**Background**

We rent large model gliders to clubs and flying schools. Renters land hard, jam control surfaces and return aircraft with stripped servos. We need a slim digital servo that lies flat inside the wing and moves an aileron or flap through a horn and pushrod. We will take 3,000 a year.

**Goals**

- At 6 V: 0.70 N m at stall, 0.23 N m steady, and 460 degrees/s unloaded.
- 20 N of steady pushrod force.
- Travel of 60 degrees to either side of neutral for pulses of 900 to 2,100 microseconds, at up to 333 Hz.
- No more than 0.5 degrees of play at the horn, to keep flaps from fluttering.
- Our workshop must be able to change the horn and damaged drive parts with a small screwdriver, without soldering.
- Unit cost of about 60 euros.

**Constraints**

- The wing bay is 11 mm deep, 47 mm long and 53 mm along the output axis, horn and its screw included. The horn's arms may swing out through a slot in the skin.
- Mass of 32 g at most, since each wing carries several.
- Our wing frames have three M2.5 screws running through the bay's depth, on the servo's middle plane. Two are 36.4 mm apart on a line square to the output axis. The third is on the centre line between them, 34 mm from that line, on the side away from the horn.
- The output must take our stock horns: 5 mm spline, 25 teeth, M2 centre screw. Pushrod wires are 1.0 and 1.2 mm.
- Supply is 4.8 to 6 V from the receiver through a three-contact JR plug, with no more than 1.6 A at stall.
- Use is outdoors from -10 to 45 °C, with dust and dew in the wing but no direct rain.

## Design

**What 0.7 N m asks of an 11 mm bay**

The steady 20 N and 0.23 N m fix the pushrod's radius: 0.23 / 20 = 11.5 mm at most. I put the outer hole at 11.4 mm, so a stall puts 0.70 / 0.0114 = 61 N on the pushrod. That is the load of a jammed flap, and on rented aircraft it will happen often.

Peak output power is a quarter of stall torque times free speed: 0.70 × 8.03 / 4 = 1.4 W. Five gear stages at 92% pass 66%, so the motor must give 2.1 W.

**A motor as thick as the case**

A coreless motor 10 mm across and 20.5 long, wound for 1.4 A at stall, gives 5 mN m and 16,200 rpm. That is 2.1 W, with nothing left for drag in the gears. I have it wound for 1.55 A instead, which gives √(1.55 / 1.4) = 1.05 times both: 5.26 mN m, 17,000 rpm and 2.3 W. The alternative is a smaller motor inside closed walls. Even a case filling all 11 mm, with 0.8 walls, leaves a 9.4 mm can. At equal power per volume that gives just under 2.1 W, again with nothing left for drag.

So the case is 10 mm thick and the motor shows through a 3 mm wide window in each broad face. It stands upright beside the potentiometer and control board, with the gears above. Lying down, it would need a bevel or worm stage, with thrust and mesh depth to set.

**Five stages on two pins**

The motor's speed, the required 460 degrees/s and 5% for drag call for about 211:1. With 0.8 walls, wheels on the pins can be 8.1 mm across. I use module 0.3 throughout, so one hob size serves all nine hobbed parts. Four stages in a full 11 mm case would reach only about 29/7 × 29/8 × 29/9 × 31/10 = 150:1. Five stages of 21:7, 26:8, 25:9, 25:9 and 28:10 give 211:1.

The compound gears alternate between two fixed pins. The last mesh presses with 0.70 N m / 4.2 mm / cos 20° = 177 N. As point loads on the 6.75 mm span of the 1.5 mm pin, this and the 77 N of the mesh before it bend the pin to about 780 MPa; a hardened dowel yields at roughly 1,500. The other pin is 1 mm, so gears from one pin don't fit the other's place.

Plastic teeth are out of the question at the output. Flank pressure there, with one tooth pair bearing alone, reaches √(177 N × 113 GPa / (π × 2.8 mm × 0.311 mm)), about 2,700 MPa at stall and 1,550 steady. Case-hardened 16MnCr5 at 60 HRC bears roughly 2,400 for moments and 1,500 for good, so the face must grow to about 3.6 mm; by the same sum, the two meshes before it need about 1.9 and 0.75 mm instead of 1.6 and 0.7. The first stage carries only 5 N, so it is brass and needs no hardening.

Each wheel on the pins is broached and pressed onto the shortened teeth of its pinion. Torque passes through tooth shape, and the press fit only keeps the pair together.

**Holding the output against the pushrod**

The horn overhangs its bearings. At stall, with the wire in the outer hole and pushrod and mesh pushing the same way, the upper bearing carries 61.4 × 17.55 / 9.8 + 177.4 × 6.95 / 9.8 = 236 N; steadily it carries 77 N. A plain bush would lose 0.1 × 236 N × 2.5 mm = 0.06 N m of the 0.70. I use ball bearings: 5 × 9 × 2.5 above and 2.5 × 7 × 2.5 below. The upper one has a static rating of 169 N, which is ample for steady load but short at a full stall.

The output gear has wheel, shaft, spline and end stop in one piece. A hob would cut every tooth gap, but the stop fills some of them, so the part is metal injection moulded, then hardened and ground on its journals. The stop meets the case 80 degrees from neutral, beyond the commanded 60. At stall it presses with about 180 N on 1.4 mm², or 130 MPa, on aluminium.

**Three milled layers**

A case split along its broad faces would cut both bearing seats in half. I stack three layers along the output instead, so each seat is bored whole. Only 0.5 mm of wall is left round the upper bearing.

The layers are milled from 6061-T6, and the top and bottom ones are anodised. Aluminium also carries away the motor's heat, roughly 0.49² × 3.9 = 0.9 W at steady load. Die-cast zinc would turn some 11 g of case into about 27 g and break the mass limit. Milling also avoids three sets of casting tools at 3,000 a year.

Milling asks for rounded inner corners and pockets open to one side. Spigots with 0.04 mm of play across locate the layers, and four M1.6 × 22 screws clamp them with 4.6 mm of thread engaged. Three lugs, 1.8 thick, lie in the middle plane with slots of 3 × 6.2 at the frame's screw places.

**Feedback, board and lead**

A potentiometer sits directly under the output, so it reads the horn's shaft and not the motor. It costs less than a magnetic sensor and its magnet. Its split post springs against flats in the shaft, which removes play there and still lets the gear pull off.

The board stands upright beside the motor, with its tab in the middle case and its foot in a groove of the bottom case. Film insulates the metal walls beside it. The flat lead leaves through an NBR grommet at the lower seam, and the closing case squeezes it. All wires stay below the gear deck, and none crosses a moving joint.

The horn is moulded in PA6. Its arms see about 40 MPa at stall, but damp PA6 yields near 45. It is a cheap part to replace, yet must become PA6-GF30.

**Assembly, and a repair on the bench**

Lower bearing, pins, potentiometer and motor go into the middle case. The lead is threaded and soldered while the board is free, then the bottom case slides on. Gears stack on their pins with PTFE grease, the output gear goes onto the potentiometer's post, and the top case closes the stack.

For a repair, the horn screw comes out, the horn is pulled off, and the four case screws come out. Both inner bearing rings slip on their journals, so the top case lifts off by hand and the gears follow. Nothing is unsoldered.

**Against the brief**

- Bay: met. The servo is 10 mm thick, 10.2 over the heads of its case screws, 42 long over the lugs and 47.9 from foot lug to horn screw; the bay is 11 × 47 × 53.
- Mass: 29 g by estimate, of 32 allowed; samples must be weighed. The pieces add up to 27.6 g, and the lead and the board's components to about 1.5 g.
- Stall torque: at the board's limit of 1.5 A the motor gives 5.26 × 1.5 / 1.55 = 5.1 mN m, and 5.1 mN m × 211 × 0.66 gives 0.71 N m, with hardly any reserve; to be tested. At 45 °C copper resists 10% more, which leaves 0.67 N m: missed, until winding and ratio are matched anew.
- Speed: 17,000 / 211 = 80.6 rpm, or 483 degrees/s, which leaves 5% for drag in the gears; to be tested.
- Steady load: missed on paper. The outer hole gives 0.23 / 0.0114 = 20.2 N and the upper bearing has a static safety of 2.2, but the last mesh, at 1,550 MPa, needs its wider face to stay under 1,500; gear life and the motor's temperature in a closed wing are to be tested.
- Stall current: not shown yet. The winding alone would draw 1.55 A at 20 °C, but at -10 °C copper resists about 12% less, which would make 1.55 / 0.88 = 1.76 A. So the board is to measure the motor's current and limit it to 1.5 A. With 0.01 A for the board itself that makes 1.51 A of the 1.6 allowed; the software for it must still be written, and its error worked out and tested.
- Travel: met mechanically, with stops at 80 degrees for the 60 asked. Pulse response, at up to 333 Hz, is to be tested with the controller's software.
- Play: missed. I estimate 1.2 degrees. Backlash gives about 0.5, and most of the rest is the gears' 0.025 to 0.03 mm of play on their pins. Lapping the bores after hardening would reduce it, but I left that out for cost. Backlash alone uses up the 0.5, so the bores must be lapped after all and the teeth must mesh closer, both with well under half their present play, since half of 1.2 would still be 0.6 degrees. For that the moulded output wheel needs its teeth finished to size; samples must prove the fits, and the unit cost rises. How to hold such fits is still to be worked out: a third of the present play is 0.008 mm on the pins, and the dowels' diameters alone stray by 0.006 mm.
- Frame, spline and plug: met, with slots 36.4 mm apart and 34 mm below, a 5 mm spline of 25 teeth with M2 thread, and a three-contact JR plug.
- Pushrod wires: to be tested. The horn's holes have the wires' own sizes, 1.0 and 1.2, with no clearance. Samples must show that the wires turn in them; a tight hole is reamed to its wire and no wider, since 0.05 mm of slack would act like 0.05 / 11.4 rad, or 0.25 degrees, of play.
- Supply from 4.8 to 6 V: to be tested with the board.
- Screwdriver repair: met for the horn, the output gear and the four gears on the pins. The upper bearing is changed together with its top case. Missed for the motor with its pinion, which is bonded and soldered, for the soldered potentiometer, and for the lower bearing and pins, which are pressed in. I supply these as one spare, a middle case complete with board and lead, which the four case screws release; it costs more than the part that failed, and the buyer has yet to agree.
- Weather: to be tested. Anodising, plating and grease help, but the middle case is bare and the motor windows are unsealed: the one needs a coating, the others a film.
- Cost: not costed; quotes must show the 60 euros. Milled cases, one hob size, the brass first stage and the potentiometer serve it; lapped bores and closer teeth work against it.

The main weak spot is a hard stall. Static safety of the upper bearing falls to 169 / 236 = 0.7, so its races can be marked, and the last teeth go an eighth past their limit. With the wire in the innermost hole, 5 mm out, a stall pulls with 140 N and can overload both bearings. The board's limit of 1.5 A is meant to keep the stronger winding from raising these loads. A larger upper bearing does not fit a 10 mm case, so a second MR95 must share the load, in the 5.1 mm of height the bay has left. My horn's inner holes must go, and the buyer has yet to say which holes the stock horns use.

The model that follows has none of these changes, nor the lapped bores and closer teeth. I hold back its release for them and for the play, which could let a flap flutter, and until the board's current limit is tested.

design.py (build123d, millimetres) builds the pieces and their assembly, and ends with product, the parts list, where each made piece names the folder of its shop programs. Its other words: bodies: what moves as one, the first standing still; joins: how the copies of a body hold; joints: a tree, each at 0 in the pose drawn; couples: gears, screws, belts and cables; cables: drawn only; order: each copy with the way it comes from, and how far; show: about six seconds of the product at work; stands: false if it is held, hung or bolted down; mounted: what a wall, door or bench holds; yearly: how many are made in a year; spec: the ratings, loads, sizes and flows of such a product; drives: what moves each axis; tools: tool points with their payload; tolerances: datums, sizes and fits that matter, by piece. Part 1 of 2:

FILE: design.py
"""Slim digital wing servo, 30 x 10 x 34.5, with five stages of metal gears in a milled aluminium case."""

import math
from collections import namedtuple

from build123d import *


# ---- Case: z up along the output, y toward the lead, x through the thickness
CASE_W, CASE_L, CASE_R = 10, 30, 1
BOTTOM_H, MIDDLE_H, TOP_H = 16, 8, 10.5
EDGE_BREAK, TUMBLED_EDGE = 0.15, 0.1
LEAD_IN, FINE_LEAD_IN = 0.2, 0.1
WALL = 0.8
FLOOR = 1.5
ROOM_W = CASE_W - 2 * WALL
PILOT_PLAY = 0.04  # across each spigot
MOTOR_Y, OUTPUT_Y = -6.5, 8.5
WINDOW_W = 3

# ---- Lugs for flat mounting with M2.5 screws
LUG_T, LUG_OUT, LUG_ROOT_R = 1.8, 6, 0.5
END_LUG_H, END_LUG_R, END_SLOT_OUT = 8, 1, 3.2
FOOT_LUG_L, FOOT_LUG_R, FOOT_SLOT_OUT = 9.5, 0.5, 3.5
SLOT_W, SLOT_L = 3, 6.2

# ---- Heights in the product
BOTTOM_Z = LUG_OUT
MIDDLE_Z = BOTTOM_Z + BOTTOM_H
TOP_Z = MIDDLE_Z + MIDDLE_H
ROOF_Z = TOP_Z + TOP_H

# ---- Screws: thread, pitch, length, head diameter, head height
Screw = namedtuple("Screw", "d pitch length head_d head_h")
CASE_SCREW = Screw(1.6, 0.35, 22, 2.8, 1.2)
HORN_SCREW = Screw(2, 0.4, 5, 4, 1.6)
POT_SCREW = Screw(1.6, 0.35, 3, 2.8, 1.2)
SCREW_INSET = 1.3
SCREW_SPOTS = [(sx * (CASE_W / 2 - SCREW_INSET), sy * (CASE_L / 2 - SCREW_INSET)) for sx, sy in ((1, 1), (-1, 1), (-1, -1), (1, -1))]
SCREW_CLEAR_D = 1.7  # ISO 273 fine
CASE_THREAD_DEPTH, CASE_DRILL_DEPTH = 5.5, 6.5
RELIEF, RELIEF_R, RELIEF_DEPTH = 3, 1.6, 1.1

# ---- Gear train, 21/7 x 26/8 x 25/9 x 25/9 x 28/10 = 211 : 1
# Teeth, pins and thrust faces run in a synthetic gear grease with PTFE (NLGI 1, friction 0.1).
Gear = namedtuple("Gear", "module teeth shift tip_d pressure_angle thinning")
MODULE, PRESSURE_ANGLE, ROOT_FILLET = 0.3, 20, 0.1
# Pinion 0 is the motor's and wheel 5 the output's; pinion n carries wheel n and drives wheel n + 1.
# Each stage: teeth and tip diameter of pinion and of wheel, the pinion's shift, the wheel's face, backlash
Stage = namedtuple("Stage", "pinion pinion_d wheel wheel_d shift face backlash")
STAGES = {
    1: Stage(7, 2.9, 21, 6.55, 0.55, 0.6, 0.05),
    2: Stage(8, 3.2, 26, 8.1, 0.5, 0.6, 0.04),
    3: Stage(9, 3.5, 25, 7.8, 0.45, 0.7, 0.03),
    4: Stage(9, 3.5, 25, 7.8, 0.45, 1.6, 0.02),
    5: Stage(10, 3.8, 28, 8.8, 0.35, 2.8, 0.02),
}
PINION = {n - 1: Gear(MODULE, s.pinion, s.shift, s.pinion_d, PRESSURE_ANGLE, s.backlash / 2) for n, s in STAGES.items()}
WHEEL = {n: Gear(MODULE, s.wheel, -s.shift, s.wheel_d, PRESSURE_ANGLE, s.backlash / 2) for n, s in STAGES.items()}
FACE = {n: s.face for n, s in STAGES.items()}
CENTRES = {n: MODULE * (s.pinion + s.wheel) / 2 for n, s in STAGES.items()}
GEAR_HRC, CASE_DEPTH = 60, 0.06  # all steel teeth: a skin of a fifth of the module on a tough core
STUB_D = {1: 2.7, 2: 3.0, 3: 3.0, 4: 3.3}  # the pinion's teeth are turned down to this where its wheel sits
HUB_D = {1: 1.8, 2: 2.1, 3: 1.8, 4: 2.1}  # plain thrust end under the wheel, inside the tips of the wheel that passes it
STUB_PRESS, FLANK_PLAY = 0.015, 0.005  # each wheel is tight on the tips of its stub, and slips over the flanks
PINION_PRESS, LIGHT_PRESS = 0.015, 0.01  # the motor pinion; pins and outer rings
SLIP, JOURNAL_SLIP = 0.02, 0.01  # the pins in the top case; the output in its inner rings
THRUST, END_PLAY = 0.12, 0.03  # length of a hub, and play at each thrust face
WHEEL_GAP, OUTPUT_GAP, RIM_GAP = 0.25, 0.2, 0.2  # from wheel to wheel, under the output wheel, and round the tips
# Each gear's play on its pin leaves room for the quench and the wheel's press, and is least where it shows at the horn.
RUNNING_PLAY = {1: 0.03, 2: 0.03, 3: 0.025, 4: 0.025}
DECK_Z, SPIGOT_H = TOP_Z, 0.4
WHEEL_Z = {n: DECK_Z + END_PLAY + THRUST + sum(FACE[k] + WHEEL_GAP for k in range(1, n)) for n in range(1, 5)}
WHEEL_Z[5] = WHEEL_Z[4] + FACE[4] + OUTPUT_GAP
STEP_Z = WHEEL_Z[2] - THRUST - END_PLAY  # the deck rises under wheel 2 and shortens the span of pin B

# ---- Gear pins, hardened dowels: place, diameter, length, lower end, room over the upper end
# Gears 1 and 3 turn on the thin pin and gears 2 and 4 on the thick one, so that neither pair fits the other's.
# ISO 8734 lets their lengths stray by 0.25 and 0.5: the thin one has that room at its upper end, the thick one at its lower.
Pin = namedtuple("Pin", "y d length z headroom")
MOTOR_FACE_Z = TOP_Z - 1
PIN_A = Pin(MOTOR_Y + CENTRES[1], 1, 10, MOTOR_FACE_Z, 0.4)
PIN_B = Pin(OUTPUT_Y - CENTRES[5], 1.5, 12, 27.5, 0.1)
PIN = {1: PIN_A, 2: PIN_B, 3: PIN_A, 4: PIN_B}
PIN_SEATS = [(PIN_A, DECK_Z), (PIN_B, STEP_Z)]
AXIS_Y = {0: MOTOR_Y, **{n: pin.y for n, pin in PIN.items()}, 5: OUTPUT_Y}
STEP_Y = PIN_A.y + WHEEL[1].tip_d / 2 + RIM_GAP

# ---- Output bearings: bore, outside, width, inner ring's outside, outer ring's inside
Bearing = namedtuple("Bearing", "bore outside width inner_land outer_land")
UPPER_BEARING = Bearing(5, 9, 2.5, 6, 7.9)  # MR95, the largest that the case takes round the spline
LOWER_BEARING = Bearing(2.5, 7, 2.5, 3.8, 5.6)  # 692X
UPPER_SEAT_D, LOWER_SEAT_D = (b.outside - LIGHT_PRESS for b in (UPPER_BEARING, LOWER_BEARING))
UNIT_PLAY = 0.03  # between the fixed and the moving part of a bought unit
ROOF_LIP = 0.4
END_FLOAT = 0.1  # of the output between its bearings, so that the case screws cannot preload them
UPPER_BEARING_Z = ROOF_Z - ROOF_LIP - UPPER_BEARING.width
LOWER_BEARING_Z = 27.8
SHAFT_HOLE_D = 5.5
LIP_RELIEF_D, LIP_RELIEF = 7.2, 0.1

# ---- Room for the gears in the top case
OUTPUT_ROOM_D, ROOM_BLEND_R = UPPER_BEARING.outside + 0.1, 5  # it widens round the output wheel and its bearing
CEILING_Z = UPPER_BEARING_Z
VAULT_Z = ROOF_Z - 1.2
BOSS_D = 3
BOSS_Z = WHEEL_Z[4] + FACE[4] + WHEEL_GAP
PIN_MOUTHS = [(PIN_A, BOSS_Z), (PIN_B, CEILING_Z)]

# ---- Output gear: servo spline 5 mm, 25 teeth
SPLINE_D, SPLINE_ROOT_D, SPLINE_TEETH, SPLINE_LAND = 4.95, 4.45, 25, 0.08
SPLINE_TOP_Z = 45.5
SPLINE_CHAMFER, SPLINE_PRESS = 0.3, 0.05  # the horn is moulded tight, and its screw draws it on
SHAFT_D = 3.1
UPPER_JOURNAL_D, LOWER_JOURNAL_D = (b.bore - JOURNAL_SLIP for b in (UPPER_BEARING, LOWER_BEARING))
OUTPUT_Z = LOWER_BEARING_Z + 0.1
OUTPUT_TURN = 90  # at neutral the stop points away from the mesh
HORN_THREAD_DEPTH, HORN_DRILL_DEPTH = 5, 6
RECESS_D, RECESS_FLATS, RECESS_DEPTH = 1.5, 1.04, 3.1  # takes the potentiometer's post
STOP_W, STOP_H, STOP_ANGLE = 1.9, 1.9, 80  # the stop meets the pedestal at this angle to either side

# ---- Middle case
MOTOR_BORE_D, NOSE_HOLE_D = 10.05, 3.52
STOP_GAP = 0.2
PEDESTAL_Z, PEDESTAL_BACK = WHEEL_Z[5] - STOP_GAP, 3.5
TRACK_Z = WHEEL_Z[5] - STOP_H - STOP_GAP
WHEEL_ROOM_D = WHEEL[2].tip_d + 2 * RIM_GAP
ENTRY_D, ENTRY_Z = LOWER_BEARING.outside + 2 * FINE_LEAD_IN, LOWER_BEARING_Z + LOWER_BEARING.width + LEAD_IN
POT_Z, POT_PILOT_D = 27, 5.02  # the pilot centres the potentiometer on the lower bearing
POT_ROOM_Y, POT_ROOM_R = 1.8, 1.6
ROOM_END_Y, ROOM_R = 12.6, 2.1
TONGUE_L, TONGUE_H, TONGUE_R = 3, 1.5, 0.5
NICHE_W = 4.2  # lightens the end behind the motor
NICHE_Y = -CASE_L / 2 + WALL + NICHE_W / 2

# ---- Motor
MOTOR_D, MOTOR_L = 10, 20.5
MOTOR_CAP_D, MOTOR_CAP_L = 9.6, 0.8
ROLLED_D, ROLLED_L = 9.3, 1.6  # the can's end is rolled in behind the cap
MOTOR_NOSE_D, MOTOR_NOSE_L, MOTOR_SHAFT_D = 3.5, 0.5, 1.0
MOTOR_PINION_L = 1.6
MOTOR_PINION_Z = WHEEL_Z[1] + (FACE[1] - MOTOR_PINION_L) / 2
TAG_PITCH, TAG_REACH, TAG_W, TAG_T, MOTOR_TURN = 2.4, 6, 0.8, 0.2, -15
TAG_RELIEF_D, TAG_RELIEF_AT = 5, (1.4, -0.6)

# ---- Potentiometer
POT_D, POT_H, POT_BOSS_D, POT_BOSS_H = 8, 3.2, 5, 0.5
POT_EAR_T, POT_EAR_R = 0.6, 1.5
POT_SCREW_SPOTS = [(-2.5, -4.9), (2.5, -4.9)]  # from the output axis
POT_POST_D, POT_POST_FLATS, POT_POST_L = 1.4, 1.1, 3.8  # the post is split, and its prongs spring 0.03 each against the recess's flats
PRONG_L, PRONG_SLIT, PRONG_NECK, PRONG_PAD = 3.1, 0.3, 0.95, 0.6
POT_PIN_PITCH, POT_PIN_Y, POT_PIN_D, POT_PIN_L = 1.27, -3.4, 0.4, 1.2

# ---- Horn
HORN_ANGLE = 47
HORN_TOP_Z, HORN_T, HORN_EDGE_R = 46.6, 1.8, 0.25
HUB_OUT_D, HUB_Z = 7, 42.6
HUB_BLEND_R = 0.5
LONG_ARM, LONG_ROOT_R, LONG_TIP_R = 13.5, 3.6, 1.7
SHORT_ARM, SHORT_ROOT_R, SHORT_TIP_R = 11.3, 4.3, 2.2
ARM_BLEND_R = 1.5
RIM_D, RIM_H, HEAD_ROOM_D, HORN_SEAT_Z, HORN_BORE_D = 5.4, 0.4, 4.2, 46.3, 2.2
HORN_REACH = 11.4
# Rows of pushrod holes: direction, outermost radius, pitch, count, diameter
HORN_HOLES = [(0, HORN_REACH, 1.6, 4, 1.0), (180, HORN_REACH, 2.6, 3, 1.2), (90, 9.3, 2.15, 3, 1.2), (270, 9.3, 2.15, 3, 1.2)]
DRAFT = 1

# ---- Label and insulating film
LABEL_W, LABEL_L, LABEL_Y, LABEL_R, FILM_T = 8.6, 10, -6, 0.3, 0.1
FILM_L, FILM_H, FILM_Y, FILM_Z = 12, 12.5, 4.4, 14

# ---- Control board: its tab stands in a slot of the middle case and its foot in a groove of the bottom case
BOARD_L, BOARD_H, BOARD_T, BOARD_CORNER = 12.8, 14.5, 0.8, 1.5
TAB_W, TAB_H, TAB_CORNER = 3, 3.5, 0.5
GROOVE_X, GROOVE_W, FLOOR_GROOVE_DEPTH, GROOVE_LEAD_IN = -2.1, 1, 0.8, 0.3
BOARD_Y, BOARD_Z = POT_ROOM_Y - TONGUE_L, BOTTOM_Z + FLOOR - FLOOR_GROOVE_DEPTH
FLOOR_GROOVE_Y = (-0.4, 10.4)
TAB_SLOT_Y, TAB_SLOT_Z = (BOARD_Y + 0.2, POT_ROOM_Y + 1), BOARD_Z + BOARD_H + TAB_H + 0.2
# Solder pads, from the board's lower corner at the motor
LEAD_PADS = [(6.6, 13.2), (6.6, 11.5), (6.6, 9.8)]  # ground, plus, pulse
POT_PADS = [(1.4, 10.8), (2.7, 10.8), (4.0, 10.8)]  # ground, wiper, 3.3 V
MOTOR_PADS = [(5.0, 1.8), (5.0, 3.5)]

# ---- Lead, grommet and JR plug (three contacts at 2.54)
WIRE_D, MOTOR_WIRE_D, POT_WIRE_D = 1.1, 0.7, 0.5
GROMMET_WALL, GROMMET_LIP = 0.8, 0.8
GROMMET_SQUEEZE = 0.2  # a side, 20%: the closed case grips the lead
NOTCH_W, NOTCH_H = 3 * WIRE_D + 2 * GROMMET_WALL, WIRE_D + 2 * GROMMET_WALL
END_WALL = CASE_L / 2 - ROOM_END_Y
LEAD_Z = MIDDLE_Z - NOTCH_H / 2
PLUG_W, PLUG_T, PLUG_L, PLUG_PITCH, PLUG_BEVEL = 7.9, 2.7, 14, 2.54, 0.7
CONTACT_W, CONTACT_L = 1.6, 10
PLUG_AT = (70, 4, PLUG_T / 2)

ON_FLOOR = (Align.CENTER, Align.CENTER, Align.MIN)
HANGING = (Align.CENTER, Align.CENTER, Align.MAX)


def polar(r, angle):
    return r * math.cos(math.radians(angle)), r * math.sin(math.radians(angle))


def root_d(g):
    return g.module * (g.teeth - 2.5 + 2 * g.shift)


def half_tooth(g, r):
    """Half the angle of an involute tooth at radius r; the flank is radial inside the base circle."""
    alpha = math.radians(g.pressure_angle)
    pitch_r = g.module * g.teeth / 2
    thickness = g.module * (math.pi / 2 + 2 * g.shift * math.tan(alpha)) - g.thinning
    at_r = math.acos(min(pitch_r * math.cos(alpha) / r, 1))
    return math.degrees(thickness / (2 * pitch_r) + math.tan(alpha) - alpha - math.tan(at_r) + at_r)


def socket_gear(n):
    """The toothed hole in wheel n, as a gear."""
    return PINION[n]._replace(tip_d=STUB_D[n] - STUB_PRESS, thinning=PINION[n].thinning - 2 * FLANK_PLAY)


def teeth(g):
    """Section of a spur gear, with a tooth on +X."""
    root, tip, pitch = root_d(g) / 2, g.tip_d / 2, 360 / g.teeth
    base = g.module * g.teeth / 2 * math.cos(math.radians(g.pressure_angle))
    radii = (base, (base + tip) / 2, tip)
    foot = half_tooth(g, base)
    toe = foot + math.degrees(ROOT_FILLET / root)
    with BuildSketch(mode=Mode.PRIVATE) as section:
        with BuildLine(mode=Mode.PRIVATE) as tooth:
            for side in (-1, 1):
                flank = [polar(r, side * half_tooth(g, r)) for r in radii]
                ThreePointArc(*flank)
                heel = polar(root + ROOT_FILLET, side * foot)
                Line(heel, flank[0])
                TangentArc(heel, polar(root, side * toe), tangent=polar(-1, side * foot))
            ThreePointArc(*[polar(tip, side * half_tooth(g, tip)) for side in (-1, 0, 1)])
            ThreePointArc(polar(root, toe), polar(root, pitch / 2), polar(root, pitch - toe))
        make_face([edge.rotate(Axis.Z, k * pitch) for k in range(g.teeth) for edge in tooth.edges()])
    return section.sketch


def serration(under=0):
    """Section of the output spline, with a tooth on +X."""
    tip, root, pitch = (SPLINE_D - under) / 2, (SPLINE_ROOT_D - under) / 2, 360 / SPLINE_TEETH
    land = math.degrees(SPLINE_LAND / SPLINE_D)
    tooth = [(root, land - pitch / 2), (tip, -land), (tip, land), (root, pitch / 2 - land)]
    with BuildSketch(mode=Mode.PRIVATE) as section:
        Polygon(*[polar(r, angle + k * pitch) for k in range(SPLINE_TEETH) for r, angle in tooth], align=None)
    return section.sketch


def level(z):
    return Plane.XY.offset(z)


# ---------------------------------------------------------------- Cases


def gear_room(play=0):
    """Outline of the room in the top case, and with play that of the spigot"""
    with BuildSketch(mode=Mode.PRIVATE) as room:
        SlotCenterToCenter(2 * OUTPUT_Y, ROOM_W - play, rotation=90)
        with Locations((0, OUTPUT_Y)):
            Circle((OUTPUT_ROOM_D - play) / 2)
        fillet(room.vertices().filter_by_position(Axis.Y, 0, OUTPUT_Y, inclusive=(False, False)), ROOM_BLEND_R + play / 2)
    return room.sketch


def make_top_case():
    with BuildPart() as case:
        # End lugs, blended into the body at their roots
        with BuildSketch(Plane.YZ):
            with Locations((0, TOP_H - END_LUG_H / 2)):
                RectangleRounded(CASE_L + 2 * LUG_OUT, END_LUG_H, END_LUG_R)
                with GridLocations(CASE_L + 2 * END_SLOT_OUT, 0, 2, 1):
                    SlotOverall(SLOT_L, SLOT_W, rotation=90, mode=Mode.SUBTRACT)
        extrude(amount=LUG_T / 2, both=True)
        chamfer(case.faces().filter_by(Axis.X).edges(), TUMBLED_EDGE)
        with BuildSketch(level(TOP_H)):
            Rectangle(LUG_T + 2 * LUG_ROOT_R, CASE_L + 2 * LUG_ROOT_R)
            with GridLocations(LUG_T + 2 * LUG_ROOT_R, CASE_L + 2 * LUG_ROOT_R, 2, 2):
                Circle(LUG_ROOT_R, mode=Mode.SUBTRACT)
        extrude(amount=-END_LUG_H)
        # Body
        with BuildSketch():
            RectangleRounded(CASE_W, CASE_L, CASE_R)
        extrude(amount=TOP_H)
        # Corner reliefs and holes for the case screws
        with BuildSketch(level(TOP_H)):
            with GridLocations(CASE_W, CASE_L, 2, 2):
                RectangleRounded(2 * RELIEF, 2 * RELIEF, RELIEF_R)
        extrude(amount=-RELIEF_DEPTH, mode=Mode.SUBTRACT)
        roof_edges = case.faces().sort_by(Axis.Z)[-1].edges()
        chamfer([e for e in roof_edges if abs(e.center().X) > LUG_T and abs(e.center().Y) < CASE_L / 2 - EDGE_BREAK], EDGE_BREAK)
        with Locations(*SCREW_SPOTS):
            Hole(SCREW_CLEAR_D / 2)
        # Gear room with the boss of pin A, and a vault over the motor
        extrude(gear_room(), amount=BOSS_Z - TOP_Z, dir=(0, 0, 1), mode=Mode.SUBTRACT)
        chamfer(case.faces().sort_by(Axis.Z)[0].inner_wires().sort_by(SortBy.LENGTH)[-1].edges(), FINE_LEAD_IN)
        with BuildSketch(level(BOSS_Z - TOP_Z)):
            add(gear_room())
            with Locations((0, PIN_A.y)):
                Circle(BOSS_D / 2, mode=Mode.SUBTRACT)
        extrude(amount=CEILING_Z - BOSS_Z, mode=Mode.SUBTRACT)
        with Locations((0, -OUTPUT_Y, CEILING_Z - TOP_Z)):
            Cylinder(ROOM_W / 2, VAULT_Z - CEILING_Z, align=ON_FLOOR, mode=Mode.SUBTRACT)
        # Seat of the upper bearing, with a lip that bears on the outer ring only
        with Locations((0, OUTPUT_Y, CEILING_Z - TOP_Z)):
            Cylinder(UPPER_SEAT_D / 2, UPPER_BEARING.width, align=ON_FLOOR, mode=Mode.SUBTRACT)
            Cone(OUTPUT_ROOM_D / 2, UPPER_SEAT_D / 2, (OUTPUT_ROOM_D - UPPER_SEAT_D) / 2, align=ON_FLOOR, mode=Mode.SUBTRACT)
            Cylinder(LIP_RELIEF_D / 2, UPPER_BEARING.width + LIP_RELIEF, align=ON_FLOOR, mode=Mode.SUBTRACT)
            Hole(SHAFT_HOLE_D / 2)
        # Holes for the gear pins
        for pin, mouth in PIN_MOUTHS:
            with Locations((0, pin.y, mouth - TOP_Z)):
                Cylinder((pin.d + SLIP) / 2, pin.z + pin.length + pin.headroom - mouth, align=ON_FLOOR, mode=Mode.SUBTRACT)
                Cone(pin.d / 2 + FINE_LEAD_IN, pin.d / 2, FINE_LEAD_IN, align=ON_FLOOR, mode=Mode.SUBTRACT)
    return case.part


def motor_room():
    """The motor's bore, its windows in both broad faces, and the niche behind it."""
    with BuildSketch(mode=Mode.PRIVATE) as room:
        with Locations((0, MOTOR_Y)):
            Circle(MOTOR_BORE_D / 2)
            Rectangle(CASE_W, WINDOW_W)
        SlotCenterPoint((0, (MOTOR_Y + NICHE_Y) / 2), (0, NICHE_Y), NICHE_W)
    return room.sketch


def track_ends(half_width):
    """Both end faces of the stop's track, from -x over their meeting point to +x."""
    apex = OUTPUT_Y - STOP_W / 2 / math.sin(math.radians(STOP_ANGLE))
    far = apex + half_width / math.tan(math.radians(STOP_ANGLE))
    return [(-half_width, far), (0, apex), (half_width, far)]


def groove(ends, wider=0):
    """Outline of a groove for the board, between two centres along y"""
    with BuildSketch(mode=Mode.PRIVATE) as outline:
        SlotCenterPoint((GROOVE_X, sum(ends) / 2), (GROOVE_X, ends[1]), GROOVE_W + 2 * wider)
    return outline.sketch


def make_middle_case():
    with BuildPart() as case:
        with BuildSketch():
            RectangleRounded(CASE_W, CASE_L, CASE_R)
        extrude(amount=MIDDLE_H)
        # Spigot for the top case: a pad behind the motor, the step under wheel 2, and the pedestal under the output wheel
        for back, way, top in ((-OUTPUT_Y, Align.MAX, DECK_Z + SPIGOT_H), (STEP_Y, Align.MIN, STEP_Z), (OUTPUT_Y - PEDESTAL_BACK, Align.MIN, PEDESTAL_Z)):
            with BuildSketch(level(MIDDLE_H)):
                add(gear_room(PILOT_PLAY))
                with Locations((0, back)):
                    Rectangle(CASE_W, CASE_L, align=(Align.CENTER, way), mode=Mode.INTERSECT)
            extrude(amount=top - DECK_Z)
        chamfer(case.edges().group_by(Axis.Z)[-1], LEAD_IN)
        with Locations((0, PIN_B.y, STEP_Z - MIDDLE_Z)):
            Cylinder(WHEEL_ROOM_D / 2, PEDESTAL_Z - STEP_Z, align=ON_FLOOR, mode=Mode.SUBTRACT)
        # Track of the stop: its two end faces lie flat against the stop's flanks
        with BuildSketch(level(TRACK_Z - MIDDLE_Z)):
            Polygon(*track_ends(CASE_W), (CASE_W, CASE_L), (-CASE_W, CASE_L), align=None)
        extrude(amount=PEDESTAL_Z - TRACK_Z, mode=Mode.SUBTRACT)
        # Tongue: locates the bottom case; the slot for the board's tab runs on above it
        with BuildSketch():
            with Locations((0, POT_ROOM_Y - TONGUE_L / 2)):
                RectangleRounded(ROOM_W - PILOT_PLAY, TONGUE_L, TONGUE_R)
        extrude(amount=-TONGUE_H)
        chamfer(case.edges().group_by(Axis.Z)[0], LEAD_IN)
        with BuildSketch(level(-TONGUE_H)):
            add(groove(TAB_SLOT_Y))
        extrude(amount=TAB_SLOT_Z - MIDDLE_Z + TONGUE_H, mode=Mode.SUBTRACT)
        with BuildSketch(level(-TONGUE_H)):
            add(groove(TAB_SLOT_Y, LEAD_IN))
        extrude(amount=LEAD_IN, taper=45, mode=Mode.SUBTRACT)
        # Motor
        extrude(motor_room(), amount=MOTOR_FACE_Z - MIDDLE_Z, dir=(0, 0, 1), mode=Mode.SUBTRACT)
        with Locations((0, MOTOR_Y)):
            Hole(NOSE_HOLE_D / 2)
        # Room for the potentiometer, its pilot hole and M1.6 for its screws
        with BuildSketch():
            with Locations((0, (POT_ROOM_Y + ROOM_END_Y) / 2)):
                RectangleRounded(ROOM_W, ROOM_END_Y - POT_ROOM_Y, POT_ROOM_R)
        extrude(amount=POT_Z - MIDDLE_Z, mode=Mode.SUBTRACT)
        with Locations((0, OUTPUT_Y, POT_Z - MIDDLE_Z)):
            Hole(POT_PILOT_D / 2)
            Cone(POT_PILOT_D / 2 + FINE_LEAD_IN, POT_PILOT_D / 2, FINE_LEAD_IN, align=ON_FLOOR, mode=Mode.SUBTRACT)
            with Locations(*POT_SCREW_SPOTS):
                Hole(POT_SCREW.d / 2)
        # Seat of the lower bearing, from above: its shoulder takes a push on the horn
        with Locations((0, OUTPUT_Y, ENTRY_Z - MIDDLE_Z)):
            Cylinder(ENTRY_D / 2, PEDESTAL_Z - ENTRY_Z, align=ON_FLOOR, mode=Mode.SUBTRACT)
            Cone(LOWER_SEAT_D / 2, ENTRY_D / 2, FINE_LEAD_IN, align=HANGING, mode=Mode.SUBTRACT)
            Cylinder(LOWER_SEAT_D / 2, ENTRY_Z - LOWER_BEARING_Z, align=HANGING, mode=Mode.SUBTRACT)
        # Holes for the gear pins and the case screws
        for pin, mouth in PIN_SEATS:
            with Locations((0, pin.y, mouth - MIDDLE_Z)):
                Hole((pin.d - LIGHT_PRESS) / 2)
                Cone((pin.d - LIGHT_PRESS) / 2, pin.d / 2 + FINE_LEAD_IN, FINE_LEAD_IN, align=HANGING, mode=Mode.SUBTRACT)
        with Locations(*SCREW_SPOTS):
            Hole(SCREW_CLEAR_D / 2)
    return case.part


def make_bottom_case():
    with BuildPart() as case:
        with BuildSketch():
            RectangleRounded(CASE_W, CASE_L, CASE_R)
        extrude(amount=BOTTOM_H)
        # Foot lug
        with BuildSketch(Plane.YZ) as lug:
            Rectangle(FOOT_LUG_L, LUG_OUT, align=(Align.CENTER, Align.MAX))
            fillet(lug.vertices().group_by(Axis.Y)[0], FOOT_LUG_R)
            with Locations((0, -FOOT_SLOT_OUT)):
                SlotOverall(SLOT_L, SLOT_W, mode=Mode.SUBTRACT)
        extrude(amount=LUG_T / 2, both=True)
        chamfer([e for face in case.faces().filter_by(Axis.X) for wire in face.inner_wires() for e in wire.edges()], TUMBLED_EDGE)
        # Room for the motor and the board
        with BuildSketch(level(FLOOR)):
            add(motor_room())
            with Locations((0, (MOTOR_Y + ROOM_END_Y) / 2)):
                RectangleRounded(ROOM_W, ROOM_END_Y - MOTOR_Y, ROOM_R)
        extrude(amount=BOTTOM_H, mode=Mode.SUBTRACT)
        # Groove for the board with its lead-in, and a relief under the motor's solder tags
        with BuildSketch(level(FLOOR)):
            add(groove(FLOOR_GROOVE_Y, GROOVE_LEAD_IN))
        extrude(amount=-GROOVE_LEAD_IN, taper=45, mode=Mode.SUBTRACT)
        with BuildSketch(level(FLOOR)):
            add(groove(FLOOR_GROOVE_Y))
            with Locations(TAG_RELIEF_AT):
                Circle(TAG_RELIEF_D / 2)
        extrude(amount=-FLOOR_GROOVE_DEPTH, mode=Mode.SUBTRACT)
        # Notch for the grommet
        with Locations((0, CASE_L / 2, BOTTOM_H)):
            Box(NOTCH_W, 2 * (END_WALL + ROOM_R), NOTCH_H, align=HANGING, mode=Mode.SUBTRACT)
        # M1.6 for the case screws
        with Locations(level(BOTTOM_H)):
            with Locations(*SCREW_SPOTS):
                Hole(CASE_SCREW.d / 2, CASE_THREAD_DEPTH)
                Hole((CASE_SCREW.d - CASE_SCREW.pitch) / 2, CASE_DRILL_DEPTH)
    return case.part


# ---------------------------------------------------------------- Gears


def pinion_ends(n):
    """Lower and upper end of pinion n, from the underside of its wheel."""
    above = {1: WHEEL_Z[3] - THRUST, 2: WHEEL_Z[4] - THRUST, 3: BOSS_Z, 4: CEILING_Z}[n]
    return -THRUST, round(above - END_PLAY - WHEEL_Z[n], 2)


def compound_pinion(n):
    low, high = pinion_ends(n)
    with BuildPart() as pinion:
        extrude(teeth(PINION[n]), amount=high, dir=(0, 0, 1))
        # Stub for the wheel, with a lead-in
        with BuildSketch(Plane.XZ):
            r, outside = STUB_D[n] / 2, PINION[n].tip_d
            Polygon((r - FINE_LEAD_IN, 0), (outside, 0), (outside, FACE[n]), (r, FACE[n]), (r, FINE_LEAD_IN), align=None)
        revolve(axis=Axis.Z, mode=Mode.SUBTRACT)
        Cylinder(HUB_D[n] / 2, -low, align=HANGING)
        Hole((PIN[n].d + RUNNING_PLAY[n]) / 2)
    return pinion.part


def compound_wheel(n):
    with BuildPart() as wheel:
        with BuildSketch():
            add(teeth(WHEEL[n]))
            add(teeth(socket_gear(n)), mode=Mode.SUBTRACT)
        extrude(amount=FACE[n])
        # Lead-in on the side where the pinion enters
        with Locations((0, 0, FACE[n])):
            r = root_d(PINION[n]) / 2
            Cone(r - FINE_LEAD_IN, r + LEAD_IN, LEAD_IN + FINE_LEAD_IN, align=HANGING, mode=Mode.SUBTRACT)
    return wheel.part


def make_pinion_1():
    return compound_pinion(1)


def make_pinion_2():
    return compound_pinion(2)


def make_pinion_3():
    return compound_pinion(3)


def make_pinion_4():
    return compound_pinion(4)


def make_brass_wheel():
    return compound_wheel(1)


def make_wheel_2():
    return compound_wheel(2)


def make_wheel_3():
    return compound_wheel(3)


def make_wheel_4():
    return compound_wheel(4)


def make_motor_pinion():
    with BuildPart() as pinion:
        with BuildSketch():
            add(teeth(PINION[0]))
        extrude(amount=MOTOR_PINION_L)
        Hole((MOTOR_SHAFT_D - PINION_PRESS) / 2)
    return pinion.part


def make_output_gear():
    """Wheel, stop, shaft and spline in one; its origin is the underside of the wheel."""
    z0 = WHEEL_Z[5]
    with BuildPart() as output:
        with BuildSketch():
            add(teeth(WHEEL[5]))
        extrude(amount=FACE[5])
        # Stop under the wheel; it fills the gaps of three teeth that never mesh
        with BuildSketch(level(-STOP_H)):
            Circle(WHEEL[5].tip_d / 2)
            Rectangle(WHEEL[5].tip_d, STOP_W, align=(Align.MIN, Align.CENTER), mode=Mode.INTERSECT)
        extrude(amount=STOP_H + FACE[5])
        # Lower shaft and journal
        Cylinder(SHAFT_D / 2, z0 - LOWER_BEARING_Z - LOWER_BEARING.width, align=HANGING)
        Cylinder(LOWER_JOURNAL_D / 2, z0 - OUTPUT_Z, align=HANGING)
        chamfer(output.edges().group_by(Axis.Z)[0], LEAD_IN)
        # Upper shoulder, journal and spline
        Cylinder(UPPER_BEARING.inner_land / 2, UPPER_BEARING_Z - END_FLOAT - z0, align=ON_FLOOR)
        Cylinder(UPPER_JOURNAL_D / 2, UPPER_BEARING_Z + UPPER_BEARING.width - z0, align=ON_FLOOR)
        with BuildSketch(level(UPPER_BEARING_Z + UPPER_BEARING.width - z0)):
            add(serration(), rotation=HORN_ANGLE - OUTPUT_TURN)
        extrude(amount=SPLINE_TOP_Z - UPPER_BEARING_Z - UPPER_BEARING.width)
        with BuildSketch(Plane.XZ):
            r, top = SPLINE_D / 2, SPLINE_TOP_Z - z0
            Polygon((r - SPLINE_CHAMFER, top), (r + SPLINE_CHAMFER, top - 2 * SPLINE_CHAMFER), (r + SPLINE_CHAMFER, top), align=None)
        revolve(axis=Axis.Z, mode=Mode.SUBTRACT)
        # M2 for the horn screw
        with Locations((0, 0, SPLINE_TOP_Z - z0)):
            Hole(HORN_SCREW.d / 2, HORN_THREAD_DEPTH)
            Hole((HORN_SCREW.d - HORN_SCREW.pitch) / 2, HORN_DRILL_DEPTH)
        # Recess for the potentiometer's post
        with BuildSketch(level(OUTPUT_Z - z0)):
            Circle(RECESS_D / 2)
            Rectangle(RECESS_FLATS, 2 * RECESS_D, mode=Mode.INTERSECT)
        extrude(amount=RECESS_DEPTH, mode=Mode.SUBTRACT)
        chamfer(output.faces().sort_by(Axis.Z)[0].inner_wires()[0].edges(), FINE_LEAD_IN)
    return output.part


# ---------------------------------------------------------------- Horn, grommet, films, board


def arm_pair(reach, root_r, tip_r):
    """Two opposite tapered arms along X: straight flanks from a root circle to round tips."""
    centre = reach - tip_r
    normal = 90 - math.degrees(math.asin((root_r - tip_r) / centre))
    x, y = polar(tip_r, normal)
    waist = root_r / math.sin(math.radians(normal))
    with BuildSketch(mode=Mode.PRIVATE) as arms:
        with BuildLine():
            for side in (1, -1):
                Polyline((side * (centre + x), side * y), (0, side * waist), (-side * (centre + x), side * y))
                ThreePointArc((-side * (centre + x), side * y), (-side * reach, 0), (-side * (centre + x), -side * y))
        make_face()
    return arms.sketch


def make_horn():
    """Its origin is the underside of the arms."""
    z0 = HORN_TOP_Z - HORN_T
    with BuildPart() as horn:
        with BuildSketch() as cross:
            add(arm_pair(LONG_ARM, LONG_ROOT_R, LONG_TIP_R))
            add(arm_pair(SHORT_ARM, SHORT_ROOT_R, SHORT_TIP_R), rotation=90)
            fillet(cross.vertices().sort_by_distance((0, 0, 0))[:4], ARM_BLEND_R)
        extrude(amount=HORN_T, dir=(0, 0, 1), taper=DRAFT)
        fillet(horn.edges().group_by(Axis.Z)[-1], HORN_EDGE_R)
        # Hub, and the rim round the screw's head
        with BuildSketch():
            Circle(HUB_OUT_D / 2)
        extrude(amount=HUB_Z - z0, taper=DRAFT)
        fillet(horn.faces().filter_by(Plane.XY).sort_by(Axis.Z)[1].inner_wires()[0].edges(), HUB_BLEND_R)
        Cylinder(RIM_D / 2, HORN_T + RIM_H, align=ON_FLOOR)
        fillet(horn.edges().group_by(Axis.Z)[-1], HORN_EDGE_R)
        with Locations((0, 0, HORN_T + RIM_H)):
            CounterBoreHole(HORN_BORE_D / 2, HEAD_ROOM_D / 2, HORN_TOP_Z + RIM_H - HORN_SEAT_Z)
        # Socket for the 5 mm, 25 tooth servo spline
        with BuildSketch(level(HUB_Z - z0)):
            add(serration(SPLINE_PRESS))
        extrude(amount=SPLINE_TOP_Z - HUB_Z, mode=Mode.SUBTRACT)
        with Locations((0, 0, HUB_Z - z0)):
            Cone(SPLINE_D / 2 + FINE_LEAD_IN, SPLINE_D / 2 - SPLINE_CHAMFER, SPLINE_CHAMFER + FINE_LEAD_IN, align=ON_FLOOR, mode=Mode.SUBTRACT)
        for angle, outermost, pitch, count, d in HORN_HOLES:
            with Locations(*[polar(outermost - k * pitch, angle) for k in range(count)]):
                Hole(d / 2)
    return horn.part


def make_grommet():
    """Drawn unsqueezed. The lead runs along Z; a lip lies on each side of the end wall."""
    with BuildPart() as grommet:
        Box(NOTCH_W, NOTCH_H + 2 * GROMMET_SQUEEZE, END_WALL)
        with Locations((0, 0, (END_WALL + GROMMET_WALL) / 2), (0, 0, -(END_WALL + GROMMET_WALL) / 2)):
            Box(NOTCH_W, NOTCH_H + 2 * GROMMET_LIP, GROMMET_WALL)
        with BuildSketch():
            SlotOverall(3 * WIRE_D, WIRE_D)
        extrude(amount=END_WALL, both=True, mode=Mode.SUBTRACT)
    return grommet.part


def make_label():
    with BuildPart() as label:
        with BuildSketch():
            RectangleRounded(LABEL_W, LABEL_L, LABEL_R)
        extrude(amount=FILM_T)
    return label.part


def make_insulating_film():
    with BuildPart() as film:
        with BuildSketch():
            RectangleRounded(FILM_L, FILM_H, LABEL_R)
        extrude(amount=FILM_T)
    return film.part


BOARD_BODY = [(0, BOARD_H), (0, BOARD_CORNER), (BOARD_CORNER, 0), (BOARD_L - BOARD_CORNER, 0), (BOARD_L, BOARD_CORNER), (BOARD_L, BOARD_H)]
TAB_TOP = BOARD_H + TAB_H
BOARD_TAB = [(TAB_W + TAB_CORNER, BOARD_H), (TAB_W, BOARD_H + TAB_CORNER), (TAB_W, TAB_TOP - TAB_CORNER), (TAB_W - TAB_CORNER, TAB_TOP), (TAB_CORNER, TAB_TOP), (0, TAB_TOP - TAB_CORNER)]
BOARD_OUTLINE = BOARD_BODY[1:] + BOARD_TAB


def make_control_board():
    with BuildPart() as board:
        with BuildSketch():
            Polygon(*BOARD_OUTLINE, align=None)
        extrude(amount=BOARD_T)
    return board.part


# ---------------------------------------------------------------- Bought parts


def pan_screw(s):
    """Pan head with a cross recess; the origin is under the head."""
    with BuildPart() as screw:
        with BuildSketch(Plane.XZ) as half:
            with BuildLine():
                Polyline((0, s.head_h), (0, -s.length), (s.d / 2 - s.pitch / 2, -s.length), (s.d / 2, -s.length + s.pitch / 2), (s.d / 2, 0), (s.head_d / 2, 0), (s.head_d / 2, 0.75 * s.head_h))
                TangentArc((0, s.head_h), (s.head_d / 2, 0.75 * s.head_h), tangent=(1, 0))
            make_face()
            fillet(half.vertices().group_by(Axis.X)[-1].sort_by(Axis.Y)[-1], 0.35 * s.head_h)
        revolve(axis=Axis.Z)
        for plane in (Plane.XZ, Plane.YZ):
            with BuildSketch(plane):
                Polygon((-0.33 * s.head_d, s.head_h), (-0.1 * s.head_d, 0.25 * s.head_h), (0.1 * s.head_d, 0.25 * s.head_h), (0.33 * s.head_d, s.head_h), align=None)
            extrude(amount=0.07 * s.head_d, both=True, mode=Mode.SUBTRACT)
        with Locations((0, 0, s.head_h)):
            Cone(0.08 * s.head_d, 0.2 * s.head_d, 0.7 * s.head_h, align=HANGING, mode=Mode.SUBTRACT)
    return screw.part


def make_case_screw():
    return pan_screw(CASE_SCREW)


def make_horn_screw():
    return pan_screw(HORN_SCREW)


def make_pot_screw():
    return pan_screw(POT_SCREW)


def dowel(p):
    with BuildPart() as pin:
        Cylinder(p.d / 2, p.length, align=ON_FLOOR)
        chamfer(pin.edges().filter_by(GeomType.CIRCLE), FINE_LEAD_IN)
    return pin.part


def make_gear_pin_a():
    return dowel(PIN_A)


def make_gear_pin_b():
    return dowel(PIN_B)


def inner_ring(b):
    with BuildPart() as ring:
        Cylinder(b.inner_land / 2, b.width, align=ON_FLOOR)
        Hole(b.bore / 2)
    return ring.part


def outer_ring(b):
    """With its balls and cage, which lie a little inside the faces."""
    with BuildPart() as ring:
        Cylinder(b.outside / 2, b.width, align=ON_FLOOR)
        chamfer(ring.edges().filter_by(GeomType.CIRCLE), 0.08)
        Hole(b.inner_land / 2 + UNIT_PLAY)
        with Locations((0, 0, 0), (0, 0, b.width)):
            Cylinder(b.outer_land / 2, 0.4, mode=Mode.SUBTRACT)
    return ring.part


def make_upper_inner_ring():
    return inner_ring(UPPER_BEARING)


def make_upper_outer_ring():
    return outer_ring(UPPER_BEARING)


def make_lower_inner_ring():
    return inner_ring(LOWER_BEARING)


def make_lower_outer_ring():
    return outer_ring(LOWER_BEARING)


def make_motor_can():
    """The front face lies on z = 0."""
    with BuildPart() as can:
        with BuildSketch(Plane.XZ):
            with BuildLine():
                Polyline((ROLLED_D / 2, -MOTOR_L), (0, -MOTOR_L), (0, 0), (MOTOR_D / 2, 0), (MOTOR_D / 2, ROLLED_L - MOTOR_L))
                TangentArc((MOTOR_D / 2, ROLLED_L - MOTOR_L), (ROLLED_D / 2, -MOTOR_L), tangent=(0, -1))
            make_face()
        revolve(axis=Axis.Z)
        fillet(can.edges().group_by(Axis.Z)[-1], 0.4)
        Cylinder(MOTOR_NOSE_D / 2, MOTOR_NOSE_L, align=ON_FLOOR)
        chamfer(can.edges().group_by(Axis.Z)[-1], FINE_LEAD_IN)
        with Locations((0, 0, MOTOR_NOSE_L)):
            Hole((MOTOR_SHAFT_D + UNIT_PLAY) / 2, MOTOR_L - 1)
    return can.part


def make_motor_cap():
    """Brush holder with two solder tags."""
    with BuildPart() as cap:
        Cylinder(MOTOR_CAP_D / 2, MOTOR_CAP_L, align=HANGING)
        with Locations((0, TAG_REACH / 2, -MOTOR_CAP_L / 2)):
            with GridLocations(TAG_PITCH, 0, 2, 1):
                Box(TAG_W, TAG_REACH, TAG_T)
    return cap.part


def make_motor_rotor():
    with BuildPart() as rotor:
        with Locations((0, 0, MOTOR_PINION_Z + MOTOR_PINION_L - MOTOR_FACE_Z)):
            Cylinder(MOTOR_SHAFT_D / 2, MOTOR_L, align=HANGING)
        chamfer(rotor.edges().group_by(Axis.Z)[-1], FINE_LEAD_IN)
    return rotor.part


def make_pot_body():
    """The mounting face lies on z = 0; the boss centres it under the bearing."""
    with BuildPart() as pot:
        Cylinder(POT_D / 2, POT_H, align=HANGING)
        with BuildSketch():
            (x, y) = POT_SCREW_SPOTS[1]
            with Locations((0, y - POT_EAR_R)):
                RectangleRounded(2 * (x + POT_EAR_R) - LEAD_IN, POT_EAR_R - y + 1, POT_EAR_R, align=(Align.CENTER, Align.MIN))
            with Locations(*POT_SCREW_SPOTS):
                Circle(SCREW_CLEAR_D / 2, mode=Mode.SUBTRACT)
        extrude(amount=-POT_EAR_T)
        Cylinder(POT_BOSS_D / 2, POT_BOSS_H, align=ON_FLOOR)
        with Locations((0, 0, POT_BOSS_H)):
            Hole((POT_POST_D + UNIT_PLAY) / 2, POT_BOSS_H + POT_H - 1)
        with Locations((0, POT_PIN_Y, -POT_H)):
            with GridLocations(POT_PIN_PITCH, 0, 3, 1):
                Cylinder(POT_PIN_D / 2, POT_PIN_L, align=HANGING)
    return pot.part


def make_pot_post():
    """Two prongs, drawn unsqueezed; only the pads at their tips touch the recess."""
    with BuildPart() as post:
        with Locations((0, 0, POT_POST_L)):
            Cylinder(POT_POST_D / 2, POT_POST_L + POT_H - 1.1, align=HANGING)
            with GridLocations(POT_POST_FLATS + POT_POST_D, 0, 2, 1):
                Box(POT_POST_D, POT_POST_D, PRONG_L, align=HANGING, mode=Mode.SUBTRACT)
            chamfer(post.edges().group_by(Axis.Z)[-1], FINE_LEAD_IN)
            Box(PRONG_SLIT, 2 * POT_POST_D, PRONG_L, align=HANGING, mode=Mode.SUBTRACT)
        with Locations((0, 0, POT_POST_L - PRONG_PAD)):
            with GridLocations(PRONG_NECK + POT_POST_D, 0, 2, 1):
                Box(POT_POST_D, POT_POST_D, PRONG_L - PRONG_PAD, align=HANGING, mode=Mode.SUBTRACT)
    return post.part


def make_plug_housing():
    """JR housing: the wires enter at y = 0, and two bevelled edges key it."""
    with BuildPart() as plug:
        Box(PLUG_W, PLUG_L, PLUG_T, align=(Align.CENTER, Align.MIN, Align.CENTER))
        chamfer(plug.edges().filter_by(Axis.Y).group_by(Axis.Z)[0], PLUG_BEVEL)
        with GridLocations(PLUG_PITCH, 0, 3, 1):
            Box(CONTACT_W, PLUG_L - 1, CONTACT_W, align=(Align.CENTER, Align.MIN, Align.CENTER), mode=Mode.SUBTRACT)
            Box(0.9, PLUG_L, 0.9, align=(Align.CENTER, Align.MIN, Align.CENTER), mode=Mode.SUBTRACT)
            with Locations((0, PLUG_L / 2, 0)):
                Box(1.2, 3, PLUG_T, align=ON_FLOOR, mode=Mode.SUBTRACT)
    return plug.part


def make_plug_contact():
    with BuildPart() as contact:
        Box(CONTACT_W, CONTACT_L, CONTACT_W, align=(Align.CENTER, Align.MAX, Align.CENTER))
        Box(0.7, CONTACT_L / 2, 0.7, align=(Align.CENTER, Align.MAX, Align.CENTER), mode=Mode.SUBTRACT)
    return contact.part


# ---------------------------------------------------------------- Places

TURN = {5: OUTPUT_TURN}  # angle of each shaft at which its teeth mesh with the next
for n in (4, 3, 2, 1, 0):
    toward = 90 if AXIS_Y[n] > AXIS_Y[n + 1] else -90
    TURN[n] = (toward + 180 + (180 + (toward - TURN[n + 1]) * WHEEL[n + 1].teeth) / PINION[n].teeth) % 360


def on_shaft(n, z):
    return Location((0, AXIS_Y[n], z), (0, 0, TURN[n]))


def upright(x, y, z):
    """A flat piece parallel to the broad faces."""
    return Location(Plane((x, y, z), x_dir=(0, 1, 0), z_dir=(1, 0, 0)))

MOTOR_PLACE = Location((0, MOTOR_Y, MOTOR_FACE_Z), (0, 0, MOTOR_TURN))
CAP_PLACE = MOTOR_PLACE * Location((0, 0, -MOTOR_L))
PLUG_PLACE = Location(PLUG_AT, (0, 0, 180))

if __name__ == "__main__":
    case_screw, pot_screw, film, contact = make_case_screw(), make_pot_screw(), make_insulating_film(), make_plug_contact()
    assembly = Compound(children=[
        Location((0, 0, BOTTOM_Z)) * make_bottom_case(),  # Bottom case-1
        Location((0, 0, MIDDLE_Z)) * make_middle_case(),  # Middle case-1
        Location((0, 0, TOP_Z)) * make_top_case(),  # Top case-1
        *[Location((x, y, ROOF_Z - RELIEF_DEPTH), (0, 0, 35)) * case_screw for x, y in SCREW_SPOTS],  # Case screw
        Location((0, LABEL_Y, ROOF_Z)) * make_label(),  # Label-1
        MOTOR_PLACE * make_motor_can(),  # Motor can-1
        CAP_PLACE * make_motor_cap(),  # Motor cap-1
        on_shaft(0, MOTOR_FACE_Z) * make_motor_rotor(),  # Motor rotor-1
        on_shaft(0, MOTOR_PINION_Z) * make_motor_pinion(),  # Motor pinion-1
        Location((0, PIN_A.y, PIN_A.z)) * make_gear_pin_a(),  # Gear pin A-1
        Location((0, PIN_B.y, PIN_B.z)) * make_gear_pin_b(),  # Gear pin B-1
        on_shaft(1, WHEEL_Z[1]) * make_brass_wheel(),  # Brass wheel-1
        on_shaft(1, WHEEL_Z[1]) * make_pinion_1(),  # Pinion 1-1
        on_shaft(2, WHEEL_Z[2]) * make_wheel_2(),  # Wheel 2-1
        on_shaft(2, WHEEL_Z[2]) * make_pinion_2(),  # Pinion 2-1
        on_shaft(3, WHEEL_Z[3]) * make_wheel_3(),  # Wheel 3-1
        on_shaft(3, WHEEL_Z[3]) * make_pinion_3(),  # Pinion 3-1
        on_shaft(4, WHEEL_Z[4]) * make_wheel_4(),  # Wheel 4-1
        on_shaft(4, WHEEL_Z[4]) * make_pinion_4(),  # Pinion 4-1
        on_shaft(5, WHEEL_Z[5]) * make_output_gear(),  # Output gear-1
        on_shaft(5, UPPER_BEARING_Z) * make_upper_inner_ring(),  # Upper inner ring-1
        on_shaft(5, UPPER_BEARING_Z) * make_upper_outer_ring(),  # Upper outer ring-1
        on_shaft(5, LOWER_BEARING_Z) * make_lower_inner_ring(),  # Lower inner ring-1
        on_shaft(5, LOWER_BEARING_Z) * make_lower_outer_ring(),  # Lower outer ring-1
        Location((0, OUTPUT_Y, HORN_TOP_Z - HORN_T), (0, 0, HORN_ANGLE)) * make_horn(),  # Horn-1
        Location((0, OUTPUT_Y, HORN_SEAT_Z), (0, 0, 20)) * make_horn_screw(),  # Horn screw-1
        Location((0, OUTPUT_Y, POT_Z)) * make_pot_body(),  # Pot body-1
        on_shaft(5, POT_Z) * make_pot_post(),  # Pot post-1
        *[Location((x, OUTPUT_Y + y, POT_Z - POT_EAR_T), (180, 0, 0)) * pot_screw for x, y in POT_SCREW_SPOTS],  # Pot screw
        upright(GROOVE_X - BOARD_T / 2, BOARD_Y, BOARD_Z) * make_control_board(),  # Control board-1
        *[upright(x, FILM_Y, FILM_Z) * film for x in (-ROOM_W / 2, ROOM_W / 2 - FILM_T)],  # Insulating film
        Location((0, ROOM_END_Y + END_WALL / 2, LEAD_Z), (90, 0, 0)) * make_grommet(),  # Grommet-1
        PLUG_PLACE * make_plug_housing(),  # Plug housing-1
        *[PLUG_PLACE * Location((k * PLUG_PITCH, PLUG_L - 1, 0)) * contact for k in (-1, 0, 1)],  # Plug contact
    ])


# ---------------------------------------------------------------- Wires

# The lead's middle wire, 190 long to the plug's tip: place, heading from +x, climb, and the roll of the flat lead
LEAD_RUN = [
    ((0, ROOM_END_Y - GROMMET_WALL, LEAD_Z), 90, 0, 0),
    ((0, CASE_L / 2 + GROMMET_WALL, LEAD_Z), 90, 0, 0),
    ((0, 20.9, 15.8), 90, -85, 0),
    ((1, 24.8, 12.1), 65, -5, 30),
    ((4.8, 31.8, 12.1), 72, 0, 40),
    ((8.6, 49.5, 12), 77, 0, 40),
    ((15.6, 67.7, 12), 50, 0, 25),
    ((22, 72.6, 12), 27, -3, 20),
    ((48, 75, 7), -20, -15, 10),  # from here to the plug
    ((PLUG_AT[0], 42, PLUG_AT[2]), -90, 0, 0),
    ((PLUG_AT[0], PLUG_AT[1] + 10, PLUG_AT[2]), -90, 0, 0),
]


def at_pad(pad, d):
    return [GROOVE_X + BOARD_T / 2 + d / 2, BOARD_Y + pad[0], BOARD_Z + pad[1]]


def lead_wire(k, finish):
    """From its pad on the board, through the grommet, to its contact in the plug."""
    side = k - 1
    through = [["case", at_pad(LEAD_PADS[k], WIRE_D), [0.3 * k, 1, 0.5 * k]]]
    for place, heading, climb, roll in LEAD_RUN:
        flat, rise = polar(1, climb)
        across, drop = polar(side * WIRE_D, roll)
        through.append(["case", list(Vector(place) + Vector(*polar(across, heading - 90), -drop)), [*polar(flat, heading), rise]])
    through.append(["case", list((PLUG_PLACE * Location((side * PLUG_PITCH, 0, 0))).position), [0, -1, 0]])
    through.append(["case", list((PLUG_PLACE * Location((side * PLUG_PITCH, PLUG_L - 1 - CONTACT_L, 0))).position), [0, -1, 0]])
    return {"d": WIRE_D, "finish": finish, "through": through}


def motor_wire(k, finish):
    tag = CAP_PLACE * Location(((k - 0.5) * TAG_PITCH, TAG_REACH, -MOTOR_CAP_L / 2))
    through = [["case", list(tag.position), [0, 1, 0.2]], ["case", at_pad(MOTOR_PADS[k], MOTOR_WIRE_D), [-0.5 - k, 1, 0.2 + 0.5 * k]]]
    return {"d": MOTOR_WIRE_D, "finish": finish, "through": through}


def pot_wire(k, finish):
    pin = [(1 - k) * POT_PIN_PITCH, OUTPUT_Y + POT_PIN_Y, POT_Z - POT_H - POT_PIN_L]
    return {"d": POT_WIRE_D, "finish": finish, "through": [["case", pin, [0, -0.3, -1]], ["case", at_pad(POT_PADS[k], POT_WIRE_D), [0, 0, -1]]]}


def made(folder, material, finish, **more):
    return {"folder": folder, "material": material, "finish": finish, **more}


def bought(name, material, finish, grams, **more):
    return {"bought": name, "material": material, "finish": finish, "grams": grams, **more}


def bought_screw(s, grams):
    thread = {"male": True, "d": s.d, "pitch": s.pitch, "from": [0, 0, 0], "to": [0, 0, -s.length]}
    return bought(f"pan head screw M{s.d} x {s.length}, head {s.head_d}, cross recess, with locking patch", "steel, nickel plated", "nickel", grams, threads=[thread])


def bought_dowel(p, grams):
    return bought(f"hardened dowel pin {p.d} m6 x {p.length}, ISO 8734", "bearing steel 100Cr6", "steel", grams)


def hinge(name, n, **more):
    return {"name": name, "type": "hinge", "on": "case", "moves": name, "at": [0, AXIS_Y[n], WHEEL_Z[max(n, 1)]], "axis": [0, 0, 1], **more}


def put(*copies, way=1, travel=15):
    return {"put": list(copies), "from": [0, 0, way], "travel": travel}


ALUMINIUM, GEAR_STEEL, BRASS = "aluminium 6061-T6", "case-hardening steel 16MnCr5", "brass C360"
MOTOR = "coreless motor 10 x 20.5, shaft 1 h5, 6 V, 17000 rpm, stall 5.26 mN m at 1.55 A"
POT = "servo potentiometer 8 mm, 5k linear, 210 deg, turning torque under 1 mN m, split flatted post"
MR95, B692X = "ball bearing MR95, open, 5 x 9 x 2.5, static rating 169 N", "ball bearing 692X, open, 2.5 x 7 x 2.5, static rating 129 N"
PLUG = "JR servo plug, 3 crimp contacts at 2.54, 3 A"
SHAFTS = ["rotor", "gear 1", "gear 2", "gear 3", "gear 4", "output"]
PINIONS = ["Motor pinion-1", *[f"Pinion {n}-1" for n in range(1, 5)]]
WHEELS = {1: "Brass wheel-1", 2: "Wheel 2-1", 3: "Wheel 3-1", 4: "Wheel 4-1", 5: "Output gear-1"}
TRAVEL = 60  # to either side of neutral, for pulses of 900 to 2100 microseconds; unpowered, it turns on to STOP_ANGLE
RATED_NM, STALL_NM, SPEED = 0.23, 0.7, 460  # at 6 V: steady, for moments, and unloaded
PUSHROD_AT = list(Vector(0, OUTPUT_Y, HORN_TOP_Z) + Vector(*polar(HORN_REACH, HORN_ANGLE)))

product = {
    "name": "Slim digital wing servo with metal gears",
    "yearly": 3000,
    "pieces": {
        "Top case": made("top_case", ALUMINIUM, "#141414 anodised"),
        "Middle case": made("middle_case", ALUMINIUM, "aluminium"),
        "Bottom case": made("bottom_case", ALUMINIUM, "#141414 anodised"),
        "Horn": made("horn", "PA6", "white plastic"),
        "Output gear": made("output_gear", GEAR_STEEL, "blackened steel"),
        "Motor pinion": made("motor_pinion", BRASS, "brass"),
        "Brass wheel": made("brass_wheel", BRASS, "brass"),
        **{f"Wheel {n}": made(f"wheel_{n}", GEAR_STEEL, "steel") for n in (2, 3, 4)},
        **{f"Pinion {n}": made(f"pinion_{n}", GEAR_STEEL, "steel") for n in (1, 2, 3, 4)},
        "Control board": made("control_board", "FR4", "green plastic"),
        "Grommet": made("grommet", "rubber NBR", "black rubber"),
        "Insulating film": made("insulating_film", "PET", "#d9a520 plastic"),
        "Label": made("label", "PET", "white plastic"),
        "Case screw": bought_screw(CASE_SCREW, 0.34),
        "Horn screw": bought_screw(HORN_SCREW, 0.21),
        "Pot screw": bought_screw(POT_SCREW, 0.08),
        "Gear pin A": bought_dowel(PIN_A, 0.06),
        "Gear pin B": bought_dowel(PIN_B, 0.17),
        "Upper inner ring": bought(MR95, "bearing steel 100Cr6", "steel", 0.15),
        "Upper outer ring": bought(MR95, "bearing steel 100Cr6", "steel", 0.35),
        "Lower inner ring": bought(B692X, "bearing steel 100Cr6", "steel", 0.11),
        "Lower outer ring": bought(B692X, "bearing steel 100Cr6", "steel", 0.29),
        "Motor can": bought(MOTOR, "steel, nickel plated", "#e6e4da nickel", 7.2),
        "Motor cap": bought(MOTOR, "PA6-GF30", "white plastic", 0.2),
        "Motor rotor": bought(MOTOR, "stainless steel", "steel", 0.15),  # the shaft alone; the coil counts with the can
        "Pot body": bought(POT, "PBT-GF30", "#1f4f3a plastic", 0.4),
        "Pot post": bought(POT, "brass", "brass", 0.05, flexible=True),  # its two prongs, 0.3 thick, are springs
        "Plug housing": bought(PLUG, "PA6", "black plastic", 0.25),
        "Plug contact": bought(PLUG, "brass, gold plated", "gold", 0.06),
    },
    "bodies": {
        "case": ["Bottom case-1", "Middle case-1", "Top case-1"],
        "rotor": ["Motor rotor-1", "Motor pinion-1"],
        **{SHAFTS[n]: [PINIONS[n], WHEELS[n]] for n in range(1, 5)},
        "output": ["Output gear-1", "Upper inner ring-1", "Lower inner ring-1", "Pot post-1", "Horn-1", "Horn screw-1"],
    },
